**Hand-over note: glass line builder, visit this week**

They build float-glass and cutting lines. At the end of each line a crew with a hoist lifts sheets off the rollers and stands them on racks. Broken glass and hurt backs are why they called. They want a six-axis glass handling robot with its suction frame, to build into lines that they sell under their own name. They would take 400 a year, all alike.

- **Glass:** sheets from 3.0 x 1.0 m to 3.2 x 1.6 m, up to 100 kg. They lie level on the conveyor and are set down nearly upright.
- **Rating:** 180 kg including the suction frame, with 2,900 mm from the base axis to the wrist centre.
- **Layout:** the conveyor is 0.9 m above the floor, with the sheet's centre 2.4 m from the base axis. Racks stand at both sides and behind, so the base must swing through at least 330°.
- **Pace:** one sheet every 20 s, two shifts a day. The three main axes need at least 90°/s and the wrist axes 130°/s.
- **Accuracy:** back to the same point within ±0.2 mm.
- **Safety:** the grip on an upright sheet must be good for three times its weight. If air or power fails, the glass stays held and the arm stays up.
- **Size:** 1,500 kg at most with the frame. The foot and its connections must fit 1.2 x 1.0 m of floor.
- **Tool face:** ISO 9409-1-125, because some of their customers fit their own grippers.
- **Supply:** 400 V three-phase, 24 V and air at 6 bar. Their cabinet holds the servo drives and the stop circuit.
- **Surroundings:** 5 to 45 °C, glass dust, spray from the washers; IP54.
- **Cost:** they compare us with standard arms. We need a factory cost of about €35,000, cabinet excluded.

# The design

**1. What a 3.2 m sheet asks of the arm**

I estimate 70 kg for the suction frame. With the glass that makes 170 kg, inside the 180 kg rating; a ledge under the glass may take the last 10. The cups hold the glass 355 mm from the flange, which is 570 mm from the wrist centre. An upright sheet therefore loads the wrist with 110 × 9.81 × 0.57 + 70 × 9.81 × 0.33 = 840 Nm, ledge included. For starts and stops I take 2.2 times the weight: 180 × 9.81 × 2.2 = 3,900 N at the flange.

**2. An arm on the floor, not a bridge over the line**

A gantry that serves the conveyor and racks on both sides spans 2 × (2.4 + 1.6) = 8 m, and its posts stand where the racks go. A four-axis palletiser keeps its load level, so it can't stand a sheet up. A six-axis arm does both from one foot.

The shoulder stands 350 mm ahead of the base axis and 675 mm up. The link arm is 1,150 mm and the forearm 1,404 mm. With the shoulder on the base axis, the payload would pull on A2 at 2.9 m instead of 2.55 m: 5,120 Nm instead of 4,500.

**3. Two motor sizes for six axes**

Three motors of 36 Nm drive A1 to A3, and three of 11 Nm drive A4 to A6. Two sizes keep purchasing and spares cheap. Each has a brake that closes without current. Bought cycloidal reducers carry the joints on their own main bearings, which saves separate ones everywhere but at A5.

| Axis | Needs | Rated | Speed from 4,500 rpm |
|---|---|---|---|
| A1 | about 3,300 kg m² to turn | 6,000 Nm, so 1.8 rad/s² | 105°/s |
| A2 | about 10,900 Nm stretched out | 7,000 Nm plus the counterbalance | 101°/s |
| A3 | about 4,300 Nm, load under the wrist | 4,900 Nm | 110°/s |
| A4 | 840 Nm | 1,400 Nm | 151°/s |
| A5 | 840 Nm | 1,200 Nm | 179°/s |
| A6 | 150 kg m² of sheet and frame | 900 Nm, so 6 rad/s² | 260°/s |

The A1 to A3 needs include estimated masses of the arm itself.

**4. Oil and nitrogen carry the shoulder**

Alone, the A2 reducer falls 3,900 Nm short. A larger one would cost more and add mass to the column. A cylinder from the column's tail pulls on an ear of the link arm instead. Bore 63 and rod 40 give 1,861 mm², so 134 bar pulls with 25 kN when the link arm is upright. Near level it reaches an estimated 35.6 kN on a 0.20 m lever, or 7,100 Nm. A2 is left with about 3,800 of its 7,000 Nm.

A coil spring with the same forces over the 240 mm stroke has a rate of 44 N/mm. It would need about 570 mm of preload before the stroke starts, and the whole cylinder is only 590 mm between its eyes when closed.

A fast stroke in the heat may reach 280 bar, and a bursting disc opens at 330 bar, give or take 5%. The accumulators are rated for 350 bar. Oil and nitrogen charged a quarter higher would spare A2 some 1,800 Nm, but would peak at just these 350 bar. The plain barrel, 80 outside and 65 inside, would then see 35 × (80² + 65²)/(80² − 65²) = 171 MPa, about half the yield of S355. Its 8 mm ports multiply that by about 2.5, so fatigue there and at the welds has to be worked out even for 280 bar, and the wall thickened if it falls short.

**5. Wrist motors behind the elbow**

Two 126 mm motors don't fit side by side in a forearm 232 mm across. The A4 and A5 motors therefore stand on its rear face, where their 22 kg help to balance it. Long tube shafts, 20 x 3, lead forward. Unsupported they would whirl near 2,000 rpm, so a steady bearing carries them close to mid-length. The A6 motor sits inside the forearm, right at the wrist.

Spur stages of 63:18 teeth feed A4 and A5 through concentric shafts. A6 goes through the narrow cheek by mitre and spur gears. A needle bearing there shares the flange's tilting moment with the A5 reducer.

**6. Cables that twist instead of slip rings**

Eight cables and an air hose rise through a 76 mm tube in A1. Glands grip them below and again on a plate 220 mm above the column's deck, which leaves 525 mm to twist: 185°/0.525 m = 352° per metre. Gripped at the deck, the run would be less than two thirds as long. The cables must be bought for 360° per metre.

The gripper's air and bus run outside in a 56 mm hose, held over the forearm by an outrigger. It limits A4 and A6 to half a turn either way in software, which is enough for glass.

**7. Twelve cups in four circuits**

Each 150 mm cup holds 595 N. With a friction of 0.5, twelve hold 3,570 N against the 981 N of an upright sheet: 3.6 times. Eight give only 2.4. Four ejectors serve three cups each, so 2.7 times remains if one circuit is lost. Their check valves keep the vacuum without air or power.

The frame is bolted from 40 x 80 aluminium slot profile, so cups can be moved. A welded frame would fix them.

**8. Iron for the arm, light alloy beyond A5**

Base, column, link arm, forearm and wrist body are sand-cast ductile iron. Four hundred a year pays for patterns, and cores give hollow links with bosses and stops cast on. Weldments would need many fitted plates and stress relief each time. The swivel and spur housings are A356-T6, because mass there loads the first five axes.

The link arm's wall runs into its hub over large radii; I estimate a stress amplitude of 125 MPa there. That's close to what a cast skin bears, so grade, wall and radii must be settled against its fatigue limit, then tested. A1 to A3 end on polyurethane buffers that bear the drive's peak torque.

**How the pieces are made**

- Iron housings: cast with 2.5 to 4 mm of stock, then milled and bored.
- Gears: 16MnCr5, hobbed and case-hardened, with only the seats ground. Backlash allows for distortion.
- Pins, tool flange, concentric shafts, stop dog and stop lever: 42CrMo4.
- Covers and brackets: laser-cut, and folded where needed; the boxes are welded at the corners.
- Cylinder: S355, welded; the barrel's bore and thread are finished after welding.
- Bought: motors, reducers, mitre gears, bearings, seals, accumulators, cable glands, cups, ejectors and valves.

**Order of assembly**

1. Fit the A1 reducer to the column, then the base, cable tube and A1 motor.
2. Hang on the link arm with its A2 reducer; fit the A2 motor.
3. Hang on the forearm with its A3 reducer and guard tube; fit the A3 motor.
4. Build the wrist on a bench with its A6 motor. Fix it with twenty M10 x 200, then add swivel, spur gearbox and tool flange.
5. Insert steady, connecting shafts and rear motors.
6. Pin on the counterbalance.
7. Fit boxes and hose holders, and lay the cables untwisted with A1 at zero.
8. Screw on the suction frame.

For service, five closed oil rooms each have a filler and a magnetic drain, and four screws hold every motor. The A6 motor comes out only with the wrist.

**Check against the brief**

- **180 kg:** met with the load under the wrist. With the frame facing forward on a level forearm, A3 needs about 5,100 Nm, over its rated 4,900 but far below its peak of 12,250. That pose is missed: A3 needs a larger reducer, or a sum that shows its mean torque over a cycle to be below 4,900 Nm. Glass and frame alone, 170 kg, need about 4,950 Nm, still just over; with a ledge of 10 kg it is the full 5,100.
- **Reach 2,900 mm:** met. The links add up to 2,905, but A2 stops 5° above level, which leaves 350 + 1,145.6 + 1,404.6 = 2,900.2. With a forearm of 1,400 mm it would be 2,896.
- **Sheet sizes:** met; the cups cover 2,650 x 900 mm.
- **Conveyor at 2.4 m:** met; 2.77 m at that height.
- **Swing:** met, 370° for 330°.
- **Speeds:** met, 101°/s or more on the main axes (90 asked) and 150°/s or more on the wrist (130 asked), though not together with rated torque.
- **20 s cycle, two shifts:** to be tested. A half turn takes about 2.7 s. Motor heat and reducer life have to be worked out.
- **±0.2 mm:** to be tested.
- **Grip:** missed on wet glass. Dry glass is held 3.6 times; wet glass is to be tested, but a friction of 0.2 gives only 12 × 595 × 0.2 / 981 = 1.5 times. The frame needs a ledge that locks under the sheet's lower edge before it is tilted up, 500 to 800 mm from the frame's middle for sheets 1.0 to 1.6 m wide. How it gets there past the rollers, what drives it and what keeps it locked without air or power have to be worked out. The ledge must fit the racks and the 10 kg left in the rating, which weighing the frame must confirm.
- **Air or power failure:** brakes and check valves are there; the maker must confirm the brakes' torque (A3 needs 5,100/245 = 21 Nm); holding time to be tested.
- **Mass:** met, an estimated 1,320 kg of 1,500.
- **Floor:** 1,021 x 830 mm without plugs. That these and their cables keep within the 179 mm left isn't shown; angled hoods have to be drawn in.
- **Tool face and supplies:** met; eleven M10 on a 125 mm circle, 400 V motors, 24 V brakes and valves, air fittings for 10 bar.
- **IP54 and 5 to 45 °C:** the valve box has no gasket, and its grommets leave gaps round the tubes, so it must be sealed; the rest is to be tested.
- **Cost:** not costed; all parts must be priced before release. Two motor sizes, bought reducers, castings and the smaller A2 reducer serve it.

A trade-off I accept: A4 also turns the A5 and A6 drives, which the controller must correct. Two points stay open. The A1 cables have only 2% in hand on twist; if they wear early, a swing of 330° eases them to 165/0.525 = 314° per metre. A4 to A6 have no buffered stops and rely on software limits: A5 needs a stop, and A4 and A6 need safety-rated limits in the cabinet, which must be asked of the buyer.

One I can't accept, and count as missed: the stops aren't sized for a crash at full speed and load, after which buffers and stop parts are renewed. Those of A1 to A3 must be reworked to hold it, on A1 ½ × 3,300 × 1.83² = 5,500 J; longer buffers may cost some of the 40° of swing to spare. The buffers' travel has to be worked out, and the strength of the lever, dog, horns and lugs that take their force.

The model that follows still lacks the ledge, the stronger stops, a stop for A5, a sealed valve box and the plugs' angled hoods. All must be in before its release.

design.py (build123d, millimetres) builds the pieces and their assembly, and ends with product, the parts list, where each made piece names the folder of its shop programs. Part 1 of 6:

FILE: design.py
"""Six-axis glass handling robot, 180 kg at 2900 mm, with its suction frame.

Each link has its own frame: X along the link toward the hand, Y to the robot's left (the motor side), Z up.
"""
import math
from bisect import bisect
from contextlib import contextmanager
from dataclasses import dataclass, replace
from functools import cache
from itertools import accumulate

from build123d import *


# ---------------------------------------------------------------- axes
SHOULDER_X, SHOULDER_Z = 350, 675
LINK_LENGTH = 1150
FOREARM_LENGTH, FOREARM_DROP = 1404, 41  # reaches 2900 with A2 at the end of its range, 5 degrees above level
FLANGE_X = 215
A2_POSE, A3_POSE, A6_POSE = -43, 61, -32
A2_RANGE, A3_RANGE = (-140, -5), (-120, 155)
A5_POSE = 90 - A2_POSE - A3_POSE

# ---------------------------------------------------------------- shop sizes
X, Y, Z = Vector(1, 0, 0), Vector(0, 1, 0), Vector(0, 0, 1)
UP, DOWN = (Align.CENTER, Align.CENTER, Align.MIN), (Align.CENTER, Align.CENTER, Align.MAX)
STOCK = 4  # on the machined faces of iron castings
LIGHT_STOCK = 2.5  # on those of the wrist
DRAFT, LEAST_DRAFT = math.tan(math.radians(2)), math.tan(math.radians(1.1))
PILOT_PLAY = 0.06  # off each spigot
TIGHT = 0.02  # on a pressed seat, half as much under a ball bearing; torque passes by keys, splines and hexagons
EASY, END_FLOAT = 0.01, 0.3  # only one ring of a ball bearing is pressed: the other slides, and has room at its end
PITCH = {3: 0.5, 4: 0.7, 5: 0.8, 6: 1, 8: 1.25, 10: 1.5, 12: 1.75, 16: 2, 20: 2.5, 24: 3}
CLEARANCE = {3: 3.4, 4: 4.5, 5: 5.5, 6: 6.6, 8: 9, 10: 11, 12: 13.5, 16: 17.5, 20: 22, 24: 26}
CAP_HEAD = {3: (5.5, 2.5), 4: (7, 3), 5: (8.5, 4), 6: (10, 5), 8: (13, 6), 10: (16, 8), 12: (18, 10), 16: (24, 14)}  # ISO 4762: head, key
G14, G14_PITCH = 13.16, 1.337  # ISO 228 G1/4
DOWEL_LENGTH, EDGE_BREAK = 20, 0.5


def facing(normal, x=0, y=0, z=0):
    """The plane through a point that looks along one of the axes."""
    return Plane((x, y, z), x_dir=Y if normal.X else X, z_dir=normal)


def turned_over(plane):
    return Plane(plane.origin, x_dir=plane.x_dir, z_dir=-plane.z_dir)


def polar(radius, angle, about=(0, 0)):
    return about[0] + radius * math.cos(math.radians(angle)), about[1] + radius * math.sin(math.radians(angle))


def radial(normal, angle, radius=0, y=0):
    """A plane that looks along +Y or -Y, with its x rising at `angle` and its origin that far out."""
    across, rise = polar(1, angle)
    return Plane((radius * across, y, radius * rise), x_dir=(across, 0, rise), z_dir=normal)


def circle_of(radius, count, start=0.0):
    return tuple(polar(radius, start + k * 360 / count) for k in range(count))


def corners(u, v, about=(0, 0)):
    return tuple((about[0] + a * u, about[1] + b * v) for a, b in ((1, 1), (-1, 1), (-1, -1), (1, -1)))


@dataclass(frozen=True, eq=False)
class Holes:
    """Like holes, drilled into the face `plane`; tapped to `depth` if they have a pitch."""
    plane: Plane
    points: tuple
    d: float
    depth: float
    pitch: float = 0
    through: bool = False
    counterbore: tuple = ()  # diameter, depth

    def places(self, lift=0.0):
        return [self.plane.location * Pos(u, v, lift) for u, v in self.points]


def tapped(plane, points, size, depth, pitch=None, through=False):
    return Holes(plane, tuple(points), size, depth, pitch or PITCH[size], through)


def clear(plane, points, size, depth, sunk=0):
    return Holes(plane, tuple(points), CLEARANCE[size], depth, 0, True, (CAP_HEAD[size][0] + 1, sunk) if sunk else ())


@dataclass(frozen=True, eq=False)
class Bore:
    """A round seat sunk into the face `plane`, with a lead-in chamfer."""
    plane: Plane
    d: float
    depth: float
    lead: float = 1


@dataclass(frozen=True, eq=False)
class Pad:
    """A machined face, round (d,) or oblong (length, width): what stands over it to `height` is milled off."""
    plane: Plane
    size: tuple
    height: float


@dataclass(frozen=True, eq=False)
class Notch:
    """A 90 degree groove along the x of the face `plane`: the zero of an axis."""
    plane: Plane
    length: float
    depth: float = 2


@dataclass(frozen=True)
class Gear:
    module: float
    teeth: int
    backlash: float = 0.1

    @property
    def r(self):
        return self.module * self.teeth / 2

    @property
    def tip(self):
        return self.r + self.module

    @property
    def root(self):
        return self.r - 1.25 * self.module


@dataclass(frozen=True)
class Connector:
    """An angled receptacle on a motor, and its plug."""
    name: str
    thread: tuple  # diameter, pitch
    body: float
    plug: float
    cable: float
    rating: str
    grams: float

    @property
    def mouth(self):
        return facing(X, self.body / 2, 0, self.body / 2 + 1)


@dataclass(frozen=True)
class Motor:
    """An AC servo motor: its flange lies on z = 0 and its body toward +z."""
    name: str
    side: float
    length: float
    pilot: float
    circle: float
    screw: int
    spline: Gear
    kg: float
    connectors: tuple  # resolver, power

    @property
    def holes(self):
        return circle_of(self.circle / 2, 4, 45)

    @property
    def sockets(self):
        return [Plane((self.side / 2, way * self.side / 8, round(0.73 * self.length)), x_dir=-Z, z_dir=X) for way in (1, -1)]


@dataclass(frozen=True)
class Reducer:
    """A two-stage cycloidal reducer: its carrier's face lies on z = 0 and its input stage toward +z."""
    name: str
    ratio: float
    length: float
    carrier_r: float
    case_r: float
    flange_r: float
    flange: tuple  # from z, to z
    case_screw: int
    case_holes: tuple
    carrier_screw: int
    carrier_holes: tuple
    shaft_r: float
    sun_r: float
    crank_circle_r: float

    def z(self, share):
        return round(share * self.length)

    def housing_face(self, mount):
        return turned_over(mount.offset(self.flange[1]))


# ---------------------------------------------------------------- drives
CENTRE = ((0, 0),)
MAIN_SPLINE, WRIST_SPLINE = Gear(1.25, 22, 0.04), Gear(0.8, 18, 0.04)
M17 = Connector("Resolver", (17, 1), 20, 46, 8, "12 pins, 60 V 3.6 A", 40)
M23 = Connector("Motor", (23, 1), 26, 54, 11, "630 V 30 A", 80)
M40 = Connector("Large motor", (40, 1.5), 44, 78, 13, "630 V 70 A", 330)
# Both motors give 1.25 Nm an ampere, and induce 340 V at their 4500 rpm. The torque named is that at standstill, the power that at 3000 rpm:
# an axis has its rated torque and its top speed, but not both at once. Each motor has an oil seal on its shaft.
MAIN_MOTOR = Motor("AC servo motor 400 V 6.4 kW 36 Nm with 24 V brake and resolver", 192, 260, 180, 215, 12, MAIN_SPLINE, 27, (M17, M40))
WRIST_MOTOR = Motor("AC servo motor 400 V 2.8 kW 11 Nm with 24 V brake and resolver", 126, 236, 110, 130, 8, WRIST_SPLINE, 11, (M17, M23))
MOTOR_FLANGE, MOTOR_SPIGOT, MOTOR_NOSE, MOTOR_BORE = 12, 4, 10, 38
A1_WHEEL, A1_PINION = Gear(3, 84, 0.15), Gear(3, 20, 0.15)
INPUT_WHEEL, INPUT_PINION = Gear(2, 63), Gear(2, 18)
CROSS_GEAR = Gear(1.5, 30)
A5_MITRE, A6_MITRE = Gear(2.5, 22, 0.2), Gear(2, 18, 0.2)
SHAFT_SPREAD = INPUT_WHEEL.r + INPUT_PINION.r  # of each connecting shaft from A4
WRIST_SCREWS = tuple(polar(105, side + 15 * k - 67.5) for side in (0, 180) for k in range(10))
NECK_SCREWS = tuple(polar(70, side + angle) for side in (0, 180) for angle in (-24, -8, 8, 24, 82, 98))
HEAD_SCREWS, HEAD_DOWEL = tuple(polar(47, 24 * k) for k in range(-5, 6)), polar(47, 150)  # the screws hold 3100 Nm; the pilot centres, and the pin only clocks
RV1 = Reducer("hollow cycloidal reducer size 700C, 7000 Nm, 61:1", 61, 155, 172, 205, 250, (20, 113), 16, circle_of(229, 20, 9), 16, circle_of(150, 18, 10), 58, 72, 112)
RV2 = Reducer("cycloidal reducer size 700, 7000 Nm, 267:1", 267, 170, 152, 174, 197.5, (75, 115), 12, circle_of(186, 24, 7.5), 16, circle_of(136, 16, 11.25), 17, 20, 82)
RV3 = Reducer("cycloidal reducer size 500, 4900 Nm, 245:1", 245, 138, 118, 138, 162.5, (50, 85), 12, circle_of(150, 24, 7.5), 16, circle_of(100, 18, 10), 16, 18, 64)
RV4 = Reducer("hollow cycloidal reducer size 160, 1600 Nm, 51:1", 51, 104, 80, 94, 116, (26, 70), 10, WRIST_SCREWS, 10, NECK_SCREWS, 25, 28, 52)
RV5 = Reducer("cycloidal reducer size 125, 1225 Nm, 43:1", 43, 65, 55, 80, 102, (14, 36), 8, circle_of(91, 16, 11.25), 10, HEAD_SCREWS, 10, 12, 30)
RV6 = replace(RV5, name="cycloidal reducer size 125, 1225 Nm, 104:1", ratio=104, carrier_screw=8, carrier_holes=circle_of(49, 18, 5))
# grams of case, carrier, input gear, main bearing, seal, disc, crankshaft and cover
REDUCER_GRAMS = {RV1: (52000, 45000, 10000, 1700, 110, 9400, 1500), RV2: (22000, 46000, 1500, 1100, 100, 10000, 2900, 1600), RV3: (14500, 23200, 1660, 730, 70, 5200, 1420),
                 RV4: (7100, 7200, 1200, 210, 27, 1500, 340), RV5: (4900, 2400, 200, 210, 23, 450, 125, 320), RV6: (4900, 2400, 200, 210, 23, 450, 125)}
CARRIER_SPIGOT, RING_PINS = 4, 30
OIL_PLUG, OIL_PITCH = 18, 1.5  # DIN 908 M18x1.5
O_RING_CORD, O_RING_CHAMFER = 2, 2.8  # each lies in the chamfer of a pilot
BUFFER, BUFFER_PLATE, BUFFER_SCREWS = (50, 40, 31), 6, ((14, 0), (-14, 0))
OVERRUN = 1.5  # degrees from the end of a range to its buffer
GAUGE_DROP = 60  # from a mastering cartridge's seat to the face that has its notch


@dataclass(frozen=True, eq=False)
class Stop:
    """A buffer on the milled flank of a lug. `frame` lies at its middle height, with x along the horn or lever as that meets it.

    Each stop bears its drive's peak torque, but isn't yet sized for a crash at full speed and load; after one, buffers and stop parts are renewed.
    """
    frame: Plane
    reach: float
    horn: float
    side: int
    height: float = 24

    def beside(self, along, behind, z=0):
        return Plane(self.frame.location * Pos(self.reach + along, self.side * (self.horn / 2 + BUFFER[2] + behind), z))

    @property
    def holes(self):
        return tapped(Plane(self.beside(0, 0).location * Rot(90 * self.side, 0, 0)), BUFFER_SCREWS, 6, 13)

    @property
    def flank(self):
        return Pad(self.beside(0, -12, -BUFFER[1] / 2 - 2), (96, 24), self.height + BUFFER[1] / 2 + STOCK + 3)

    @property
    def top(self):
        return Pad(self.beside(-20, 24, self.height), (110, 64), STOCK + 1)


def gauge_holes(pad, depth):
    """The thread of a mastering cartridge, and the way of its feeler."""
    return tapped(pad.plane, CENTRE, 12, depth, through=True)


# ---------------------------------------------------------------- base
BASE_SIDE, BASE_PLATE, BASE_TOP, BASE_ROOF = 830, 32, 262, 30
BASE_BELL = [(0, 20), (392, 20), (318, 226, 40), (200, 250, 12), (198, BASE_TOP + CARRIER_SPIGOT + STOCK), (0, BASE_TOP + CARRIER_SPIGOT + STOCK)]
BASE_ROOM = [(0, -30), (378, -30), (378, 6), (304, 211, 26), (188, 235, 6), (180, BASE_TOP - BASE_ROOF - STOCK, 6), (0, BASE_TOP - BASE_ROOF - STOCK)]
BASE_WINDOW, BASE_WINDOW_Z = (190, 84, 26), 140
TOWER_X, TOWER_WIDTH, TOWER_FLOOR, TOWER_TOP = -365, 256, 246, 330
TOWER_BACK = -468
ANCHORS = tuple(p for u, v in ((375, 305), (305, 375)) for p in corners(u, v))  # eight M24
A1_MOUNT = facing(Z, z=BASE_TOP)
BASE_SOLE = Pad(facing(-Z), (1100,), STOCK + 1)
BASE_CROWN = Pad(A1_MOUNT.offset(CARRIER_SPIGOT), (410,), STOCK + 1)
BASE_CEILING = Pad(facing(-Z, z=BASE_TOP - BASE_ROOF), (340,), STOCK + 1)
BASE_PILOT = Bore(BASE_CROWN.plane, 2 * RV1.carrier_r, CARRIER_SPIGOT)
CABLE_TUBE_D, CABLE_TUBE_BORE, CABLE_TUBE_FLANGE = 90, 76, (130, 8)
BASE_TUBE_SEAT = Bore(BASE_CEILING.plane, CABLE_TUBE_D, BASE_ROOF)
BASE_CARRIER_HOLES = clear(BASE_CEILING.plane, RV1.carrier_holes, 16, BASE_ROOF)
BASE_TUBE_HOLES = tapped(BASE_CEILING.plane, circle_of(56, 4, 45), 6, 15)
BASE_ANCHOR_HOLES = clear(BASE_SOLE.plane, ANCHORS, 24, BASE_PLATE)
BASE_PIN_HOLES = Holes(BASE_SOLE.plane, ((345, 345), (-345, -345)), 20, BASE_PLATE, through=True)
BASE_FIXTURE_HOLES = clear(BASE_SOLE.plane, (*corners(392, 250), *corners(250, 392)), 6, BASE_PLATE)  # hold it on the mill
TOWER_CAP = Pad(facing(Z, TOWER_X - 30, 0, TOWER_TOP), (160, TOWER_WIDTH + 10), STOCK + 1)
TOWER_FACE = Pad(facing(-X, TOWER_BACK, 0, 150), (300, 220), 8)
STOP_REACH, STOP_WIDTH, STOP_THICK, STOP_SWING = 164, 30, 40, 31  # the dog drags the lever onto a buffer, and is stopped at 186 degrees either way
STOP_PIVOT = Pad(facing(Z, -428, 0, TOWER_FLOOR + 6), (50,), STOCK + 1)
STOP_PIN_D, STOP_PIN_SHOULDER, STOP_PIN_THREAD = 20, 50, (16, 22)  # ISO 7379 shoulder screw
STOP_PIN_SUNK = STOP_PIN_SHOULDER - STOP_THICK - 0.5  # its shoulder stands in the casting, so that a blow doesn't bend its thread
STOP_PIVOT_HOLE = Holes(STOP_PIVOT.plane, CENTRE, STOP_PIN_THREAD[0], STOP_PIN_SUNK + STOP_PIN_THREAD[1] + 3.5, 2, counterbore=(STOP_PIN_D, STOP_PIN_SUNK))
A1_STOPS = [Stop(Plane(STOP_PIVOT.plane.location * Pos(0, 0, STOP_THICK / 2) * Rot(0, 0, way * STOP_SWING)), 110, STOP_WIDTH, way, TOWER_TOP - STOP_PIVOT.plane.origin.Z - STOP_THICK / 2) for way in (1, -1)]
STOP_COVER_THICK = 10
STOP_COVER_HOLES, STOP_COVER_DOWELS = tapped(TOWER_CAP.plane, corners(28, 102, (-24, 0)), 10, 19), Holes(TOWER_CAP.plane, ((-24, 90), (-24, -90)), 8, 10)
A1_GAUGE_R, A1_GAUGE_ANGLE = 285, 140  # A1 is mastered at +40 degrees
A1_NOTCH = Notch(facing(Z, -A1_GAUGE_R - TOWER_CAP.plane.origin.X, 0, STOP_COVER_THICK), 30)
A1_DRAIN_R, A1_DRAIN_ANGLE = 100, 40
A1_DRAIN_HOLE = tapped(BASE_CEILING.plane, [polar(A1_DRAIN_R, A1_DRAIN_ANGLE)], OIL_PLUG, BASE_ROOF, OIL_PITCH, True)  # reached through a window
CONNECTOR_BOX = (200, 180, 90)
CONNECTOR_BOX_HOLES = tapped(TOWER_FACE.plane, corners(CONNECTOR_BOX[0] / 2 + 13, 60), 6, 14)

# ---------------------------------------------------------------- rotating column
COLUMN_FOOT_Z, COLUMN_DECK, COLUMN_WALL = BASE_TOP + RV1.flange[1], 465, 16
COLUMN_FOOT = [(0, COLUMN_FOOT_Z - 12), (250, COLUMN_FOOT_Z - 12), (250, 412, 30), (200, 456, 60), (0, 466)]
COLUMN_SUMP = [(0, 330), (RV1.case_r - STOCK, 330), (RV1.case_r - STOCK, 425, 10), (191, 443, 4), (0, 443)]
# side outlines: x and z at the widest, then x and z on the flat face
CHEEK = [(562, 675, 532, 675), (535, 782, 509, 767), (458, 862, 442, 836), (350, 893, 350, 862), (230, 880, 236, 845), (102, 826, 126, 788), (-20, 738, 20, 700),
         (-116, 632, -56, 610), (-180, 526, -104, 535), (-176, 438, -98, 488), (-40, 410, -12, 474), (120, 406, 110, 468), (262, 420, 240, 472), (378, 456, 358, 490),
         (464, 497, 444, 518), (534, 569, 508, 584)]
CHEEK_LEFT, CHEEK_RIGHT, CHEEK_SLANT = 240, -55, 5
MOTOR_OPENING = [(503, 675), (459, 784), (350, 828), (232, 799), (140, 722), (102, 630), (136, 552), (236, 520), (350, 521), (459, 566)]
TAIL = [(110, 600, 95, 600), (60, 715, 55, 700), (-90, 712, -90, 698), (-250, 698, -250, 685), (-380, 701, -380, 688), (-465, 697, -461, 684), (-513, 635, -500, 634),
        (-485, 562, -476, 572), (-385, 497, -379, 509), (-275, 440, -270, 452), (-160, 408, -158, 421), (0, 405, 0, 418), (95, 470, 82, 476)]
TAIL_HALF, WELL_HALF, WELL_X = 138, 116, (-378, 62)
TAIL_WINDOW = [(-105, 628, 14), (-455, 628, 24), (-262, 497, 70), (-160, 497, 14)]
PIVOT_X, PIVOT_Z, PIVOT_BACK_Y, BALANCER_Y, PIN_D, PIVOT_SHANK = -444, 630, -105, -245, 40, 50
A1_MOTOR_MOUNT = Plane((-A1_WHEEL.r - A1_PINION.r, 0, COLUMN_DECK), x_dir=-X, z_dir=Z)
A2_MOUNT = facing(-Y)
A2_PLATE = 30
A2_MOTOR_MOUNT = Plane((SHOULDER_X, A2_PLATE, SHOULDER_Z), x_dir=-X, z_dir=Y)
A2_STOP_R, A2_STOP_ANGLE, A2_HORN = 232, 8, 56
A2_GAUGE_R, A2_GAUGE_ANGLE, A2_MASTERED = 240, -33.5, -120
TAIL_SLOPE = 29
CONVERTER_PLANE = Plane((-372, 0, 497), x_dir=Y, z_dir=(-Z).rotate(Axis.Y, TAIL_SLOPE))
COLUMN_SOLE = Pad(RV1.housing_face(A1_MOUNT), (510,), 13)
COLUMN_PILOT = Bore(COLUMN_SOLE.plane, 2 * RV1.case_r, 18, O_RING_CHAMFER)
COLUMN_RING_HOLES = tapped(COLUMN_SOLE.plane, RV1.case_holes, 16, 31)
COLUMN_SEAL_SEAT = Bore(facing(-Z, z=443), 110, 13, 0)
A1_MOTOR_PAD = Pad(A1_MOTOR_MOUNT, (196, 196), STOCK + 1)
A1_MOTOR_PILOT = Bore(A1_MOTOR_MOUNT, MAIN_MOTOR.pilot, MOTOR_SPIGOT + 1, O_RING_CHAMFER)
A1_MOTOR_HOLES = tapped(A1_MOTOR_MOUNT, MAIN_MOTOR.holes, 12, 16)
A2_FLOOR = Pad(facing(-Y, SHOULDER_X, -CARRIER_SPIGOT, SHOULDER_Z), (350,), STOCK + 1)
A2_CARRIER_PILOT = Bore(A2_FLOOR.plane, 2 * RV2.carrier_r, CARRIER_SPIGOT)
A2_MOTOR_PAD = Pad(A2_MOTOR_MOUNT, (262,), STOCK + 1)
A2_MOTOR_PILOT = Bore(A2_MOTOR_MOUNT, MAIN_MOTOR.pilot, MOTOR_SPIGOT + 1, O_RING_CHAMFER)
A2_MOTOR_HOLES = tapped(A2_MOTOR_MOUNT, MAIN_MOTOR.holes, 12, 16)
A2_CARRIER_HOLES = clear(A2_MOTOR_MOUNT.offset(STOCK + 1), RV2.carrier_holes, 16, A2_PLATE + STOCK + 1, STOCK + 1)
PIVOT_PAD = Pad(facing(-Y, PIVOT_X, BALANCER_Y + 40.5, PIVOT_Z), (110,), STOCK + 1)
PIVOT_SEAT = Bore(PIVOT_PAD.plane, PIVOT_SHANK, 63)
CONVERTER_PAD = Pad(Plane(CONVERTER_PLANE.location * Pos(0, -60)), (290, 250), 22)
CONVERTER_HOLES = tapped(CONVERTER_PLANE, corners(124, 40), 6, 14)
COLUMN_ARM_PAD = Pad(facing(Z, 10, -228, 446), (80, 60), 20)
COLUMN_ARM_HOLES = tapped(COLUMN_ARM_PAD.plane, [(-16, 0), (16, 0)], 8, 18)
A1_OIL_PAD = Pad(facing(Z, -50, -180, 462), (44,), 10)
A1_OIL_HOLE = tapped(A1_OIL_PAD.plane, CENTRE, OIL_PLUG, 19, OIL_PITCH, True)
A1_GAUGE_PAD = Pad(facing(Z, *polar(A1_GAUGE_R, A1_GAUGE_ANGLE), TOWER_TOP + STOP_COVER_THICK + GAUGE_DROP), (32,), STOCK + 2)
A2_STOP_Y = -86
A2_GAUGE_PAD = Pad(Plane(Pos(SHOULDER_X, A2_STOP_Y + Stop.height + GAUGE_DROP, SHOULDER_Z) * radial(Y, A2_GAUGE_ANGLE, A2_GAUGE_R).location), (32,), STOCK + 1)
A1_GAUGE_HOLE, A2_GAUGE_HOLE = gauge_holes(A1_GAUGE_PAD, 23), gauge_holes(A2_GAUGE_PAD, 25)
HARNESS_POSTS, HARNESS_LIFT = ((0, 84), (0, -84)), 220  # a plate just under the rim of the well holds every cable, so that they twist only below it
HARNESS_POST_PADS = [Pad(facing(Z, u, v, COLUMN_DECK), (26,), STOCK + 1) for u, v in HARNESS_POSTS]
HARNESS_POST_HOLES = tapped(facing(Z, z=COLUMN_DECK), HARNESS_POSTS, 8, 15)
CHEEK_PADS = [Pad(facing(Y, x, CHEEK_LEFT - 3, 560), (24,), 8) for x in (-20, 15)]  # for a user's cable holder
CHEEK_HOLES = [tapped(pad.plane, CENTRE, 8, 16, through=True) for pad in CHEEK_PADS]

# ---------------------------------------------------------------- link arm: x, y outside, y inside, z front, z rear, fullness
LINK_ROWS = [(-45, -322, -160, -198, 236, (6, 4), 0), (15, -332, -158, -210, 262, (6, 4), 0), (105, -350, -156, -222, 218, (4.6, 3.8), 0),
             (220, -376, -164, -216, 176, 3.6, 0), (400, -400, -188, -200, 140, 3.6, 0), (600, -405, -204, -186, 118, 3.6, 0), (780, -394, -206, -178, 113, 3.6, 0),
             (950, -364, -192, -174, 132, 3.6, 0), (1070, -330, -178, -171, 162, 4, 0), (1320, -296, -174, -170, 170, 4, 0)]
LINK_WALL, LINK_HUB_R, LINK_HUB_Y, ELBOW_HUB_R, ELBOW_OPENING_R = 14, 200, -197, 164, 132
EAR_X, EAR_Z, EAR_R, EAR_GAP = 13, 208, 54, 60
# The walls run out into the hub without a notch: the front one over a curved web, the rear one over a haunch, and the rod's slot has a round floor
LINK_WEB, LINK_WEB_Z = [(-60, -190), (-60, -204), (22, -204, 50), (50, -300), (70, -300), (170, -190)], (-240, -178)  # x, y
LINK_HAUNCH, LINK_HAUNCH_X = [(-170, 60), (-204, 60), (-204, 110, 70), (-290, 170), (-170, 170)], (70, 220)  # y, z
EAR_SLOT, EAR_SLOT_R = [(-90, 120), (66, 120), (90, 177), (200, 242), (200, 320), (-90, 320)], 22  # x, z
LINK_VENT, LINK_EYE = (775, 0, 52), (205, 212, 34)  # x, z, size
A3_MOUNT = facing(Y, y=-190)
A3_PLATE, A3_STOP_R, A3_STOP_Y, A3_HORN = 28, 196, -131, 48
LINK_FOOT_FACE = Pad(RV2.housing_face(A2_MOUNT), (2 * LINK_HUB_R + 8,), 7.5)
LINK_FOOT_PILOT = Bore(LINK_FOOT_FACE.plane, 2 * RV2.case_r, 28, O_RING_CHAMFER)
LINK_RING_HOLES = tapped(LINK_FOOT_FACE.plane, RV2.case_holes, 12, 24)
A2_STOPS = [Stop(radial(Y, A2_STOP_ANGLE + end - way * OVERRUN, y=A2_STOP_Y), A2_STOP_R, A2_HORN, way) for end, way in zip(A2_RANGE, (1, -1))]
A2_NOTCH = Notch(radial(Y, A2_GAUGE_ANGLE + A2_MASTERED, A2_GAUGE_R, A2_STOP_Y + Stop.height), 84)
A3_GAUGE_PAD = Pad(facing(-Y, LINK_LENGTH + A3_STOP_R, A3_STOP_Y - Stop.height - GAUGE_DROP), (32,), STOCK + 2)  # A3 is mastered with the arm straight
A3_GAUGE_HOLE = gauge_holes(A3_GAUGE_PAD, 27)
ELBOW_FLOOR = Pad(facing(Y, LINK_LENGTH, A3_MOUNT.origin.Y + CARRIER_SPIGOT), (280,), STOCK + 1)
ELBOW_PILOT = Bore(ELBOW_FLOOR.plane, 2 * RV3.carrier_r, CARRIER_SPIGOT)
ELBOW_SCREW_PAD = Pad(facing(-Y, LINK_LENGTH, A3_MOUNT.origin.Y - A3_PLATE), (228,), STOCK + 1)
ELBOW_HOLES = clear(ELBOW_SCREW_PAD.plane, RV3.carrier_holes, 16, A3_PLATE)
EAR_PAD = Pad(Plane((EAR_X + 12, -322, EAR_Z - 16), x_dir=(0.6, 0, -0.8), z_dir=-Y), (112, 56), 16)
EAR_SEAT = Bore(facing(-Y, EAR_X, -322, EAR_Z), PIN_D, 144)
KEEPER_HOLES = tapped(EAR_PAD.plane, [(14, 0), (34, 0)], 8, 18)
CLAMP_SIZE, CLAMP_SCREWS, HOSE_D = (40, 100, 36), ((0, 39), (0, -39)), 56
LINK_CLAMP_PADS = [Pad(facing(-Y, x, y), (60, 124), 12) for x, y in ((250, -392), (900, -392))]
LINK_CLAMP_HOLES = [tapped(pad.plane, CLAMP_SCREWS, 8, 16) for pad in LINK_CLAMP_PADS]
LINK_LOAD_HOLES = tapped(facing(-Y, 520, -408), corners(60, 62, (0, -8)), 10, 14)  # bosses for extra loads
LINK_EYE_HOLE = Holes(facing(Y, LINK_EYE[0], -168, LINK_EYE[1]), CENTRE, 24, 36, through=True)
HUB_DISH_Y = LINK_HUB_Y + 5  # inside the hub's raised rim
A2_OIL_PADS = [Pad(radial(-Y, way * 110, 152, HUB_DISH_Y + 2), (32,), 4) for way in (1, -1)]  # filler and drain, with A2 at -20 degrees
A2_OIL_HOLES = [tapped(pad.plane, CENTRE, OIL_PLUG, 14, OIL_PITCH, True) for pad in A2_OIL_PADS]
HUB_CLAMP_TURN = -40  # so the harness's loop bends on 3.5 diameters or more over the whole range of A2
HUB_CLAMP_PAD = Pad(Plane(facing(-Y, 35, HUB_DISH_Y - 4).location * Rot(0, 0, HUB_CLAMP_TURN)), (56, 116), STOCK + 1)
HARNESS_CLAMP_HOLES = [tapped(plane, CLAMP_SCREWS, 8, 13) for plane in (HUB_CLAMP_PAD.plane, Plane(ELBOW_SCREW_PAD.plane.location * Pos(-45, 0)))]

# ---------------------------------------------------------------- forearm: x, z below, z above, y right, y left, fullness
FOREARM_BACK, FOREARM_FRONT, FOREARM_WALL, WRIST_R = -195, FOREARM_LENGTH - 451, 9, 116
FOREARM_ROWS = [(FOREARM_BACK - 12, -204, 132, -84, 84, 5), (-110, -203, 160, -90, 96, 4.2), (0, -199, 168, -94, 104, 3.6), (200, -186, 140, -102, 114, 3),
                (380, -175, 108, -108, 117, 2.7), (680, -163, 84, -113, 116, 2.25), (FOREARM_FRONT + 12, -157, 75, -116, 116, 2)]
SCOOP = [(-260, -128, 10), (150, -128, 90), (215, 40, 120), (170, 230, 10), (-260, 230, 10)]
# the ledge under the A3 motor, which runs out along the belly
KEEL_ROWS = [(FOREARM_BACK - 8, -200, -96, -20, 89, 4.6), (0, -194, -84, -20, 102, 4.2), (190, -182, -78, -20, 108, 4), (360, -171, -92, -20, 86, 3.4), (540, -158, -110, -20, 40, 2.4)]
A3_MOTOR_MOUNT = facing(Y, y=62)
REAR_MOTOR_MOUNTS = [facing(-X, FOREARM_BACK, 0, way * SHAFT_SPREAD - FOREARM_DROP) for way in (1, -1)]
GUARD_TUBE_D, GUARD_TUBE_BORE, A3_WALL_Y = 54, 46, (-46, -30)
FOREARM_HUB_FACE = Pad(RV3.housing_face(A3_MOUNT), (2 * RV3.flange_r + 9,), STOCK + 1)
FOREARM_HUB_PILOT = Bore(FOREARM_HUB_FACE.plane, 2 * RV3.case_r, 32, O_RING_CHAMFER)
FOREARM_RING_HOLES = tapped(FOREARM_HUB_FACE.plane, RV3.case_holes, 12, 24)
A3_STOPS = [Stop(radial(-Y, 180 + end + way * OVERRUN, y=A3_STOP_Y), A3_STOP_R, A3_HORN, way) for end, way in zip(A3_RANGE, (-1, 1))]
A3_NOTCH = Notch(facing(-Y, A3_STOP_R, A3_STOP_Y - Stop.height), 84)
A3_MOTOR_PAD = Pad(A3_MOTOR_MOUNT, (204, 204), STOCK + 1)
A3_MOTOR_PILOT = Bore(A3_MOTOR_MOUNT, MAIN_MOTOR.pilot, MOTOR_SPIGOT + 1, O_RING_CHAMFER)
A3_MOTOR_HOLES = tapped(A3_MOTOR_MOUNT, MAIN_MOTOR.holes, 12, 16)
GUARD_TUBE_SEAT = Bore(A3_MOTOR_MOUNT.offset(-A3_MOTOR_PILOT.depth), GUARD_TUBE_D, 97)
GUARD_TUBE_PORT = Bore(facing(-Y, y=A3_WALL_Y[0]), GUARD_TUBE_BORE, 18, 0)
FOREARM_EYE_HOLE = Holes(facing(Y, -160, 26, 170), CENTRE, 20, 52, through=True)
FOREARM_BACK_FACE = Pad(facing(-X, FOREARM_BACK, 0, -10), (200, 430), 14)
REAR_MOTOR_PILOTS = [Bore(mount, WRIST_MOTOR.pilot, MOTOR_SPIGOT + 1) for mount in REAR_MOTOR_MOUNTS]
REAR_MOTOR_HOLES = [tapped(mount, WRIST_MOTOR.holes, 8, 17) for mount in REAR_MOTOR_MOUNTS]
FOREARM_MOUTH = Pad(facing(X, FOREARM_FRONT, 0, -FOREARM_DROP), (244,), 14)
FOREARM_PILOT = Bore(FOREARM_MOUTH.plane, 194, 8)
FOREARM_WRIST_HOLES = tapped(FOREARM_MOUTH.plane, WRIST_SCREWS, 10, 23)
OUTRIGGER_PAD = Pad(facing(Z, 100, 0, 180), (250, 100), 10)
OUTRIGGER_HOLES = tapped(OUTRIGGER_PAD.plane, corners(55, 18, (-20, 0)), 10, 18)
OUTRIGGER_ROOF, OUTRIGGER_RIB, ARM_BOX_ROOF, PAD_CORE = 14, 28, 20, 70  # both pads are cored from inside, but for a rib under each pair of M10
ARM_BOX = (130, 96, 54)
ARM_BOX_PAD = Pad(facing(Z, 345, 0, 124), (210, 124), 18)
ARM_BOX_HOLES = tapped(ARM_BOX_PAD.plane, corners(ARM_BOX[0] / 2 + 13, 26), 6, 14)
ARM_BOX_PORT = 60
STEADY_WIDTH, STEADY_THICK, STEADY_HEAD = 50, 20, (88, 10)
STEADY_HOLES = tapped(ARM_BOX_PAD.plane, ((0, 37), (0, -37)), 6, 12)
A3_OIL_PAD = Pad(facing(Z, 0, -60, 162), (40,), 16)
A3_OIL_HOLE = tapped(A3_OIL_PAD.plane, CENTRE, OIL_PLUG, 30, OIL_PITCH, True)
A3_DRAIN_PAD = Pad(facing(-Z, 0, -58, -186), (32,), 16)
A3_DRAIN_HOLE = tapped(A3_DRAIN_PAD.plane, CENTRE, OIL_PLUG, 14, OIL_PITCH)
A3_DRAIN_WAY = Holes(A3_DRAIN_PAD.plane, CENTRE, 14, 54, through=True)

# ---------------------------------------------------------------- wrist, from its centre
A4_MOUNT, A5_MOUNT, A6_MOUNT = facing(-X, -245), facing(Y, y=48), facing(-X, 197)
WRIST_BACK = FOREARM_FRONT - FOREARM_LENGTH
PLATE_THICK, PLATE_SPIGOT, INPUT_LENGTH, INPUT_FLOOR, GEAR_ROOM = 20, 6, 116, 79, 44
GEAR_ROOM_X = WRIST_BACK + PLATE_THICK
WHEEL_WIDTH, WHEEL_HUB = 20, (54, 2)
A5_WHEEL_X, A4_WHEEL_X = GEAR_ROOM_X + WHEEL_WIDTH + 1, GEAR_ROOM_X + GEAR_ROOM  # their front faces
A4_WHEEL_BORE, A5_WHEEL_BORE = 46, 30
A4_HUB_CONE = (53, 62)  # at its face and at the web, so that the keyway leaves no thin lip
A6_MOTOR_MOUNT = facing(-X, WRIST_BACK - PLATE_SPIGOT)
BEARINGS = {"6805": (25, 37, 7), "6902": (15, 28, 7), "6204": (20, 47, 14), "6206": (30, 62, 16), "61810": (50, 65, 7), "NA6908": (40, 62, 40)}
BEARINGS["6805 2RS"] = BEARINGS["6805"]
NEEDLE_CUP = (14, 20, 14)  # HK1414-RS
SUPPORT_CUP = (60, 68, 12)  # HK6012: the narrow cheek bears on it, and shares the flange's tilting moment with the A5 reducer
SLEEVE_BORE, SLEEVE_LENGTH, SLEEVE_GRIP = 55, 19, 0.05  # the hardened sleeve on which its needles and the swivel's seal run
THRUST_RING, THRUST_CAGE, THRUST_WASHER = (14, 27), 2, 1  # the needle thrust bearing behind the first A6 mitre gear
PINION_SEAL, NECK_SEAL, SWIVEL_SEAL = (25, 35, 7), (34, 72, 10), (SUPPORT_CUP[0], 72, 7)  # DIN 3760
KEY = (8, 20, 4, 3.3, 7)  # DIN 6885: width, length, depth in the shaft, in the hub, height; 108 MPa on its flank at A5's peak torque
PINION_SPOTS = ((0, SHAFT_SPREAD), (0, -SHAFT_SPREAD))
INPUT_DOWELS = ((84, 0), (-84, 0))
PINION_JOURNAL, PINION_CAP = 16, (18, 6)
CAP_TIGHT = 0.16  # a drawn sealing cap is this much over its bore
PINION_LENGTH, PINION_TEETH = GEAR_ROOM + 2 * PINION_JOURNAL, (PINION_JOURNAL + 2, PINION_JOURNAL + 20)
PLATE_FRONT, PLATE_BACK = facing(Z, z=PLATE_THICK), facing(-Z, z=-PLATE_SPIGOT)
PLATE_SEATS = [Bore(facing(Z, u, v, PLATE_THICK), 37 + EASY, 7 + END_FLOAT, 0.5) for u, v in (*CENTRE, *PINION_SPOTS)]
PLATE_SEAL_SEATS = [Bore(seat.plane.offset(-seat.depth), PINION_SEAL[1], PINION_SEAL[2] + 1, 0) for seat in PLATE_SEATS[1:]]
PLATE_PORTS = [Bore(seat.plane.offset(-seat.depth), 28, seat.plane.origin.Z - seat.depth + PLATE_SPIGOT, 0) for seat in PLATE_SEAL_SEATS]
PLATE_HOLES = clear(PLATE_FRONT, WRIST_SCREWS, 10, PLATE_THICK)
PLATE_DOWEL_HOLES = Holes(PLATE_FRONT, INPUT_DOWELS, 8, 11)
PLATE_MOTOR_HOLES = tapped(PLATE_BACK, WRIST_MOTOR.holes, 8, 17)
INPUT_BACK = facing(-Z)
INPUT_ROOMS = [Bore(INPUT_BACK, 2 * INPUT_WHEEL.tip + 6, GEAR_ROOM, 0), *(Bore(facing(-Z, u, v), 2 * INPUT_PINION.tip + 6, GEAR_ROOM, 0) for u, v in PINION_SPOTS)]
INPUT_SEATS = [Bore(facing(-Z, z=GEAR_ROOM), 65 - TIGHT / 2, 7, 0.5), *(Bore(facing(-Z, u, v, GEAR_ROOM), 37 + EASY, 7, 0.5) for u, v in PINION_SPOTS)]
INPUT_RELIEFS = [Bore(seat.plane.offset(-7), 33, PINION_JOURNAL - 5, 0) for seat in INPUT_SEATS[1:]]
INPUT_OIL_WAYS = Holes(facing(-Z, z=GEAR_ROOM), (*PINION_SPOTS, (0, 48), (0, -48)), 16, INPUT_FLOOR - GEAR_ROOM, through=True)
INPUT_HOLES = clear(INPUT_BACK, WRIST_SCREWS, 10, INPUT_LENGTH)
INPUT_DOWEL_HOLES = Holes(INPUT_BACK, INPUT_DOWELS, 8, 10)
A4_OIL_PADS = [Pad(facing(way * Y, 0, way * (WRIST_R - 3), 88), (26,), 4) for way in (1, -1)]  # filler and drain
A4_OIL_HOLES = [tapped(pad.plane, CENTRE, OIL_PLUG, 21, OIL_PITCH, True) for pad in A4_OIL_PADS]
SPLINE_LENGTH, SPLINE_NECK, STUB_COLLAR, STUB_PLUG, SHAFT_TUBE = 26, 14, 6, 20, (20, 3)
STUB_LENGTH = SPLINE_LENGTH + SPLINE_NECK + STUB_COLLAR
SPRING_D, SPRING_WIRE, SPRING_FITTED, SPRING_FREE = 11, 1.2, 10, 13
SHAFT_BACK = FOREARM_BACK + MOTOR_NOSE - MOTOR_BORE + SPRING_FITTED - FOREARM_LENGTH
SHAFT_FRONT = GEAR_ROOM_X - PINION_JOURNAL + 2 + SPLINE_LENGTH + SPLINE_NECK
SHAFT_TUBE_LENGTH = SHAFT_FRONT - SHAFT_BACK - 2 * STUB_LENGTH
# along each mitre gear's axis, from the apex of its cone
SHIM = 0.5  # DIN 988, behind each mitre gear: chosen at assembly, to set the mesh
A6_MITRE_FACE, A6_MITRE_BACK, A6_HEXAGON = 15, 27, 12  # 87 MPa on its flats at A6's peak torque
A6_SHAFT_END = A6_MITRE_FACE + 0.5
A6_END_HOLE = tapped(facing(-Z, z=A6_SHAFT_END), CENTRE, 5, 10)
END_WASHERS = {5: (5.3, 15, 1.2), 6: (6.4, 18, 1.6)}  # ISO 7093
TUBE_SHAFT_END = A6_MITRE_BACK + SHIM + THRUST_CAGE + 2 * THRUST_WASHER
A5_MITRE_FACE, A5_BEARING, A5_CROWN_BACK = 29, 62, 44
A5_MITRE_BACK, A5_MITRE_BORE, A5_MITRE_KEY = A5_BEARING - SHIM, BEARINGS["6206"][0], 51
A5_CIRCLIP, CIRCLIP, CIRCLIP_GROOVE = A5_BEARING + BEARINGS["6206"][2], (54, 2), (65, 2.15)  # DIN 472 62 x 2
A4_WHEEL_KEY, A5_WHEEL_KEY = (KEY[1] / 2 + 0.5 - x for x in (A4_WHEEL_X, A5_WHEEL_X))
TUBE_SHAFT_D, TUBE_SHAFT_BORE = 34, 18
CENTRE_SHAFT_END = -A6_MOTOR_MOUNT.origin.X - MOTOR_NOSE + MOTOR_BORE - 1  # clear of the floor of the motor's socket
NECK_ROWS = [(-230, -56, 56, -56, 56, 2, 0), (-165, -49, 49, -49, 49, 2.2, 0), (-100, -45, 45, -42, 42, 2.6, 0), (-20, -44, 44, -41, 41, 3, 0)]
NECK_FLANGE_R, NECK_FLANGE, HEAD_R, HEAD_HALF = 88, 22, 59, 48
NECK_FACE = Pad(A4_MOUNT.offset(CARRIER_SPIGOT), (190,), 8)
NECK_PILOT = Bore(NECK_FACE.plane, 2 * RV4.carrier_r, CARRIER_SPIGOT)
NECK_HOLES = clear(A4_MOUNT, RV4.carrier_holes, 10, NECK_FLANGE)
NECK_SEAL_SEAT = Bore(A4_MOUNT, *NECK_SEAL[1:])
NECK_MOUTH = 92  # here a cone leads into the bearing's seat
NECK_SEAT, NECK_WAY = (Bore(facing(-X, -NECK_MOUTH), d, NECK_MOUTH - end, 0) for d, end in ((BEARINGS["6206"][1] + EASY, A5_BEARING), (59, 8)))
A4_MARK = Notch(facing(Y, A4_MOUNT.origin.X + NECK_FLANGE / 2, NECK_FLANGE_R), 40, 1)
HEAD_LEFT, HEAD_RIGHT = Pad(A5_MOUNT.offset(CARRIER_SPIGOT), (124,), 6), Pad(facing(-Y, y=-HEAD_HALF), (124,), 6)
HEAD_PILOT = Bore(HEAD_LEFT.plane, 2 * RV5.carrier_r, CARRIER_SPIGOT)
HEAD_SEAL_SEAT = Bore(HEAD_RIGHT.plane, SWIVEL_SEAL[1] - TIGHT / 2, SWIVEL_SEAL[2], 0.5)
HEAD_SEAT = Bore(HEAD_SEAL_SEAT.plane.offset(-HEAD_SEAL_SEAT.depth), SUPPORT_CUP[1] - TIGHT, SUPPORT_CUP[2], 0.5)
HEAD_SEAT_CORE = SUPPORT_CUP[1] - 2 * LIGHT_STOCK
HEAD_HOLES, HEAD_DOWEL_HOLES = clear(HEAD_RIGHT.plane, HEAD_SCREWS, 10, 2 * HEAD_HALF, 11), Holes(A5_MOUNT, (HEAD_DOWEL,), 10, 10)
A5_GAUGE = ((-76, 0),)  # with the wrist straight, a 6 pin passes through lid and spur housing into the neck
NECK_GAUGE_HOLE = Holes(HEAD_RIGHT.plane, A5_GAUGE, 6, 10)
CHEEK_R, CHEEK_Y, SWIVEL_FLOOR = 118, (54, 128), (121, 131)
CUP_FACE = Pad(RV5.housing_face(A5_MOUNT), (206,), LIGHT_STOCK + 1)
CUP_PILOT = Bore(CUP_FACE.plane, 2 * RV5.case_r, RV5.length - RV5.flange[1] + 3.5, O_RING_CHAMFER)
CUP_HOLES = tapped(CUP_FACE.plane, RV5.case_holes, 8, 20)
BARREL_FACE = Pad(RV6.housing_face(A6_MOUNT), (214,), 8)
BARREL_PILOT = Bore(BARREL_FACE.plane, 2 * RV6.case_r, BARREL_FACE.plane.origin.X - SWIVEL_FLOOR[1], O_RING_CHAMFER)
BARREL_HOLES = tapped(BARREL_FACE.plane, RV6.case_holes, 8, 20)
BARREL_PORT = Bore(facing(X, SWIVEL_FLOOR[1]), 48, 10, 0)
BARREL_BACK = Pad(facing(-X, SWIVEL_FLOOR[0], -34), (142, 170), 8)
SPUR_SCREWS, SPUR_DOWELS = corners(36, 42, (-14, 0)), ((-14, 42), (-14, -42))
LOW_HEAD = (13, 5, 20)  # DIN 7984 M8: head, its height, length
BARREL_SCREW_HOLES, BARREL_DOWEL_HOLES = clear(BARREL_PORT.plane, SPUR_SCREWS, 8, 10, LOW_HEAD[1]), Holes(BARREL_PORT.plane, SPUR_DOWELS, 8, 10, through=True)
BARREL_OIL_PAD = Pad(facing(-Y, 146, -95), (26,), 8)
BARREL_OIL_HOLE = tapped(BARREL_OIL_PAD.plane, CENTRE, OIL_PLUG, 16, OIL_PITCH, True)
A5_OIL_PAD = Pad(facing(Y, -40, CHEEK_Y[1] - 2, 30), (26,), 8)
A5_OIL_HOLE = tapped(A5_OIL_PAD.plane, CENTRE, OIL_PLUG, 10, OIL_PITCH, True)
CROSS_X = [k * 2 * CROSS_GEAR.r for k in range(3)]
SPUR_Y, SPUR_FLOOR, CROSS_TEETH, LID_THICK = (50.5, 84), 62, (64, 82), 20  # to the right of the centre
SPUR_OUTLINE = [(-92, 0), (-74, 44), (-28, 70), (28, 74), (80, 64), (SWIVEL_FLOOR[0], 50)]
LID_SCREWS = tuple((u, way * v) for u, v in ((-62, 28), (-8, 57), (52, 54), (102, 40)) for way in (1, -1))
LID_DOWELS = ((-52, 0), (76, 42))
SPUR_FACE = Pad(facing(-Y, 15, -SPUR_Y[1]), (230, 160), LIGHT_STOCK + 1)
SPUR_PLANE = facing(-Y, y=-SPUR_Y[1])
SPUR_SEATS = [Bore(facing(-Y, x, -SPUR_FLOOR), d + EASY, depth + END_FLOAT, 0.5) for x, d, depth in zip(CROSS_X, (47 + TIGHT, 28, 47), (20, 7, 20))]  # the sleeve's grip closes the first to size
SPUR_PORTS = [Bore(seat.plane.offset(-seat.depth), d, depth, 0) for seat, d, depth in zip(SPUR_SEATS, (44, 24, 44), (14, 0.5, 42))]
SPUR_LID_HOLES, SPUR_DOWEL_HOLES = tapped(SPUR_PLANE, LID_SCREWS, 6, 14), Holes(SPUR_PLANE, LID_DOWELS, 8, 10)
SPUR_FRONT = Pad(facing(X, SWIVEL_FLOOR[0], -24), (134, 124), 8)
SPUR_FRONT_PORT = Bore(facing(X, SWIVEL_FLOOR[0]), 46, 26, 0)
SPUR_FRONT_HOLES, SPUR_FRONT_DOWELS = tapped(SPUR_FRONT_PORT.plane, SPUR_SCREWS, 8, 17), Holes(SPUR_FRONT_PORT.plane, SPUR_DOWELS, 8, 11)
SPUR_GAUGE_HOLE = Holes(SPUR_PLANE, A5_GAUGE, 6, SPUR_Y[1] - SPUR_Y[0], through=True)
SPUR_JOURNAL, SPUR_JOURNAL_LENGTH, SPUR_SHOULDER = SLEEVE_BORE + SLEEVE_GRIP, 17, facing(Y, y=-HEAD_HALF - 1)

SPUR_SPIGOT_END = Pad(SPUR_SHOULDER.offset(SPUR_JOURNAL_LENGTH), (70,), LIGHT_STOCK + 1)
LID_FACE = Pad(facing(-Z, 14), (230, 160), LIGHT_STOCK + 1)
LID_SEATS = [Bore(facing(-Z, x), 28 + EASY, 8, 0.5) for x in CROSS_X]
LID_RELIEFS = [Bore(seat.plane.offset(-8), 24, 1, 0) for seat in LID_SEATS]
LID_HOLES = clear(facing(Z, z=LID_THICK), LID_SCREWS, 6, LID_THICK, 7)
LID_DOWEL_HOLES = Holes(facing(-Z), tuple((u, -v) for u, v in LID_DOWELS), 8, 11)
LID_GAUGE_HOLE = clear(LID_HOLES.plane, A5_GAUGE, 6, LID_THICK)
A6_OIL_PAD = Pad(facing(Z, 1.5 * CROSS_X[1], 16, LID_THICK - 4), (26,), 4)
A6_OIL_HOLE = tapped(A6_OIL_PAD.plane, CENTRE, OIL_PLUG, LID_THICK - 4, OIL_PITCH, True)
TOOL_FLANGE_D, TOOL_FLANGE = 160, FLANGE_X - 197
TOOL_FACE = facing(Z, z=TOOL_FLANGE)
TOOL_CIRCLE, TOOL_CENTRING = circle_of(62.5, 12), 80  # ISO 9409-1-125: eleven M10, one 10 H7 locator, centring H7
TOOL_HOLES, TOOL_LOCATOR = tapped(TOOL_FACE, TOOL_CIRCLE[1:], 10, TOOL_FLANGE + CARRIER_SPIGOT, through=True), Holes(TOOL_FACE, TOOL_CIRCLE[:1], 10, 10)
TOOL_CARRIER_HOLES = clear(TOOL_FACE, RV6.carrier_holes, 8, TOOL_FLANGE, 9)
A6_MARK = Notch(Plane((0, -TOOL_FLANGE_D / 2, TOOL_FLANGE / 2), x_dir=Z, z_dir=-Y), 30, 1)

# ---------------------------------------------------------------- A1 pinion and stop
A1_TEETH_Z, A1_PINION_LENGTH = (418, 440), 75
DOG_THICK, DOG_R, DOG_ARC, DOG_NOSE = 30, (210, 260), 34, (320, 44)  # 320 MPa at the root of its nose under A1's peak torque
DOG_PLANE = facing(-Z, z=BASE_TOP + RV1.flange[0])  # under the reducer's ring, on four of its screws
DOG_HOLES = clear(facing(Z, z=DOG_THICK), RV1.case_holes[:2] + RV1.case_holes[-2:], 16, DOG_THICK, 16)

# ---------------------------------------------------------------- counterbalance, from its rear pivot
BARREL_D, BARREL_BORE, BARREL_X = 80, 63, (84, 448)  # the piston is still 9 from the gland with the A2 buffer crushed by 15
BARREL_MOUTH = 65  # the seals pass the ports in this wider length, and enter each bore over a cone
BALANCER_BAR = 280  # at the end of a fast stroke at 55 C; 244 at 20 C, and 134 with the link arm upright
ROD_D, ROD_LENGTH, ROD_THREAD, PISTON_LENGTH = 40, 381, (24, 30), 36
PISTON_PILOT = (25, 5)  # the rod centres the piston here, and an O-ring in the pilot's chamfer keeps the oil from the thread
PISTON_STUD, PISTON_THREAD = ROD_THREAD[1] + PISTON_PILOT[1], PISTON_LENGTH - PISTON_PILOT[1] - 1
GLAND_THREAD, GLAND_LENGTH, GLAND_FLANGE = (70, 2, 24), 54, 14
CYLINDER_EYE, ROD_EYE = (62, 80, BARREL_X[0], BARREL_D), (46, 52, 80, 52)  # radius, width, length, height of the neck
ROD_EYE_HOLE = tapped(facing(X, ROD_EYE[2]), CENTRE, ROD_THREAD[0], ROD_THREAD[1] + 1, 2)
HEAD_X, HEAD_THICK, HEAD_ARM, ACCUMULATOR_Z, SPOT_FACE = 396, 48, (44, 132), 106, 2
BONDED_SEALS = {"M18": (18.7, 26, 1.5), "G14": (13.7, 20.6, 2)}  # one on the spot face of each port
HEAD_GALLERY = [Holes(facing(way * Y, y=way * (HEAD_ARM[1] - SPOT_FACE)), CENTRE, 8, HEAD_ARM[1] - 38, through=True) for way in (1, -1)]
HEAD_PLUG_HOLES = [tapped(way.plane, CENTRE, OIL_PLUG, 13, OIL_PITCH) for way in HEAD_GALLERY]
HEAD_PORTS = tapped(facing(-Z, z=0.5 - HEAD_THICK / 2), ((0, ACCUMULATOR_Z), (0, -ACCUMULATOR_Z)), 18, 12, 1.5)
HEAD_GAUGE_PORTS = tapped(facing(-X, SPOT_FACE - HEAD_ARM[0] / 2), ((82, 0), (-76, 0)), G14, 11.5, G14_PITCH)
HEAD_FACES = {port: [Pad(Plane(place), (38 if port is HEAD_PORTS else 30,), 2 * SPOT_FACE) for place in port.places()] for port in (*HEAD_PLUG_HOLES, HEAD_PORTS, HEAD_GAUGE_PORTS)}
HEAD_WAYS = [Holes(port.plane, port.points, 6, 22) for port in (HEAD_PORTS, HEAD_GAUGE_PORTS)]
BARREL_PORTS = Holes(facing(Y, 0, BARREL_D / 2, HEAD_X - BARREL_X[0]), CENTRE, 8, BARREL_D, through=True)
GLAND_KEY_HOLES = Holes(facing(Z, z=GLAND_FLANGE), circle_of(30, 2), 6, 8)
PIN_LENGTH, PIN_SCREWS, KEEPER_THICK = EAR_SEAT.depth, ((10, 0), (-10, 0)), 6
SPACER_LENGTH, PIVOT_SLEEVE = 9, 22  # they hold the inner rings in place, and the seals run on them
EYE_SEALS = {"Wide eye seal": (PIVOT_SHANK, 62, 5), "Narrow eye seal": (PIVOT_SHANK, 58, 4)}
PIVOT_JOURNAL = BEARINGS["NA6908"][2] + PIVOT_SLEEVE
PIVOT_OVERHANG = PIVOT_PAD.plane.origin.Y - BALANCER_Y + BEARINGS["NA6908"][2] / 2 + PIVOT_SLEEVE
PIVOT_LENGTH = PIVOT_OVERHANG + PIVOT_SEAT.depth - 0.5
PIN_HOLES, PIN_TIE_HOLE = tapped(facing(Z), PIN_SCREWS, 8, 17), tapped(facing(-Z, z=-PIVOT_LENGTH), CENTRE, 16, 22)
NIPPLE_HOLES = {eye: tapped(facing(way * Y, y=way * eye[0]), CENTRE, 6, 8) for eye, way in ((CYLINDER_EYE, 1), (ROD_EYE, -1))}
GREASE_WAYS = {eye: Holes(hole.plane, CENTRE, 4, eye[0] - 30, through=True) for eye, hole in NIPPLE_HOLES.items()}  # to the groove in the bearing's outer ring
EYE_VENT = Holes(facing(X, CYLINDER_EYE[2], -26), CENTRE, 6, 24)  # the room behind the piston breathes through the eye
BREATHER_HOLE = tapped(facing(-Y, CYLINDER_EYE[2] - 16, -CYLINDER_EYE[3] / 2), CENTRE, 8, 12)
PISTON_SEAL, ROD_SEAL, GLAND_SEAL = (53, BARREL_BORE + 1.6, 10), (ROD_D - 1.4, ROD_D + 8, 7), (60, BARREL_MOUTH + 1, 4)  # free bore and outside, width of the groove
WIPER = (ROD_D - 1, ROD_D + 8, 4)
BELLOWS_CUFF, BELLOWS_VENT = ROD_D + 6, 8
PISTON_SEAL_Z, ROD_SEAL_Z, GLAND_SEAL_Z, WIPER_Z = 13, -6, -42, 7

# ---------------------------------------------------------------- boxes and hose holders
SHEET, SHEET_R, BOX_FLANGE, PLATE = 2, 2, 26, 6
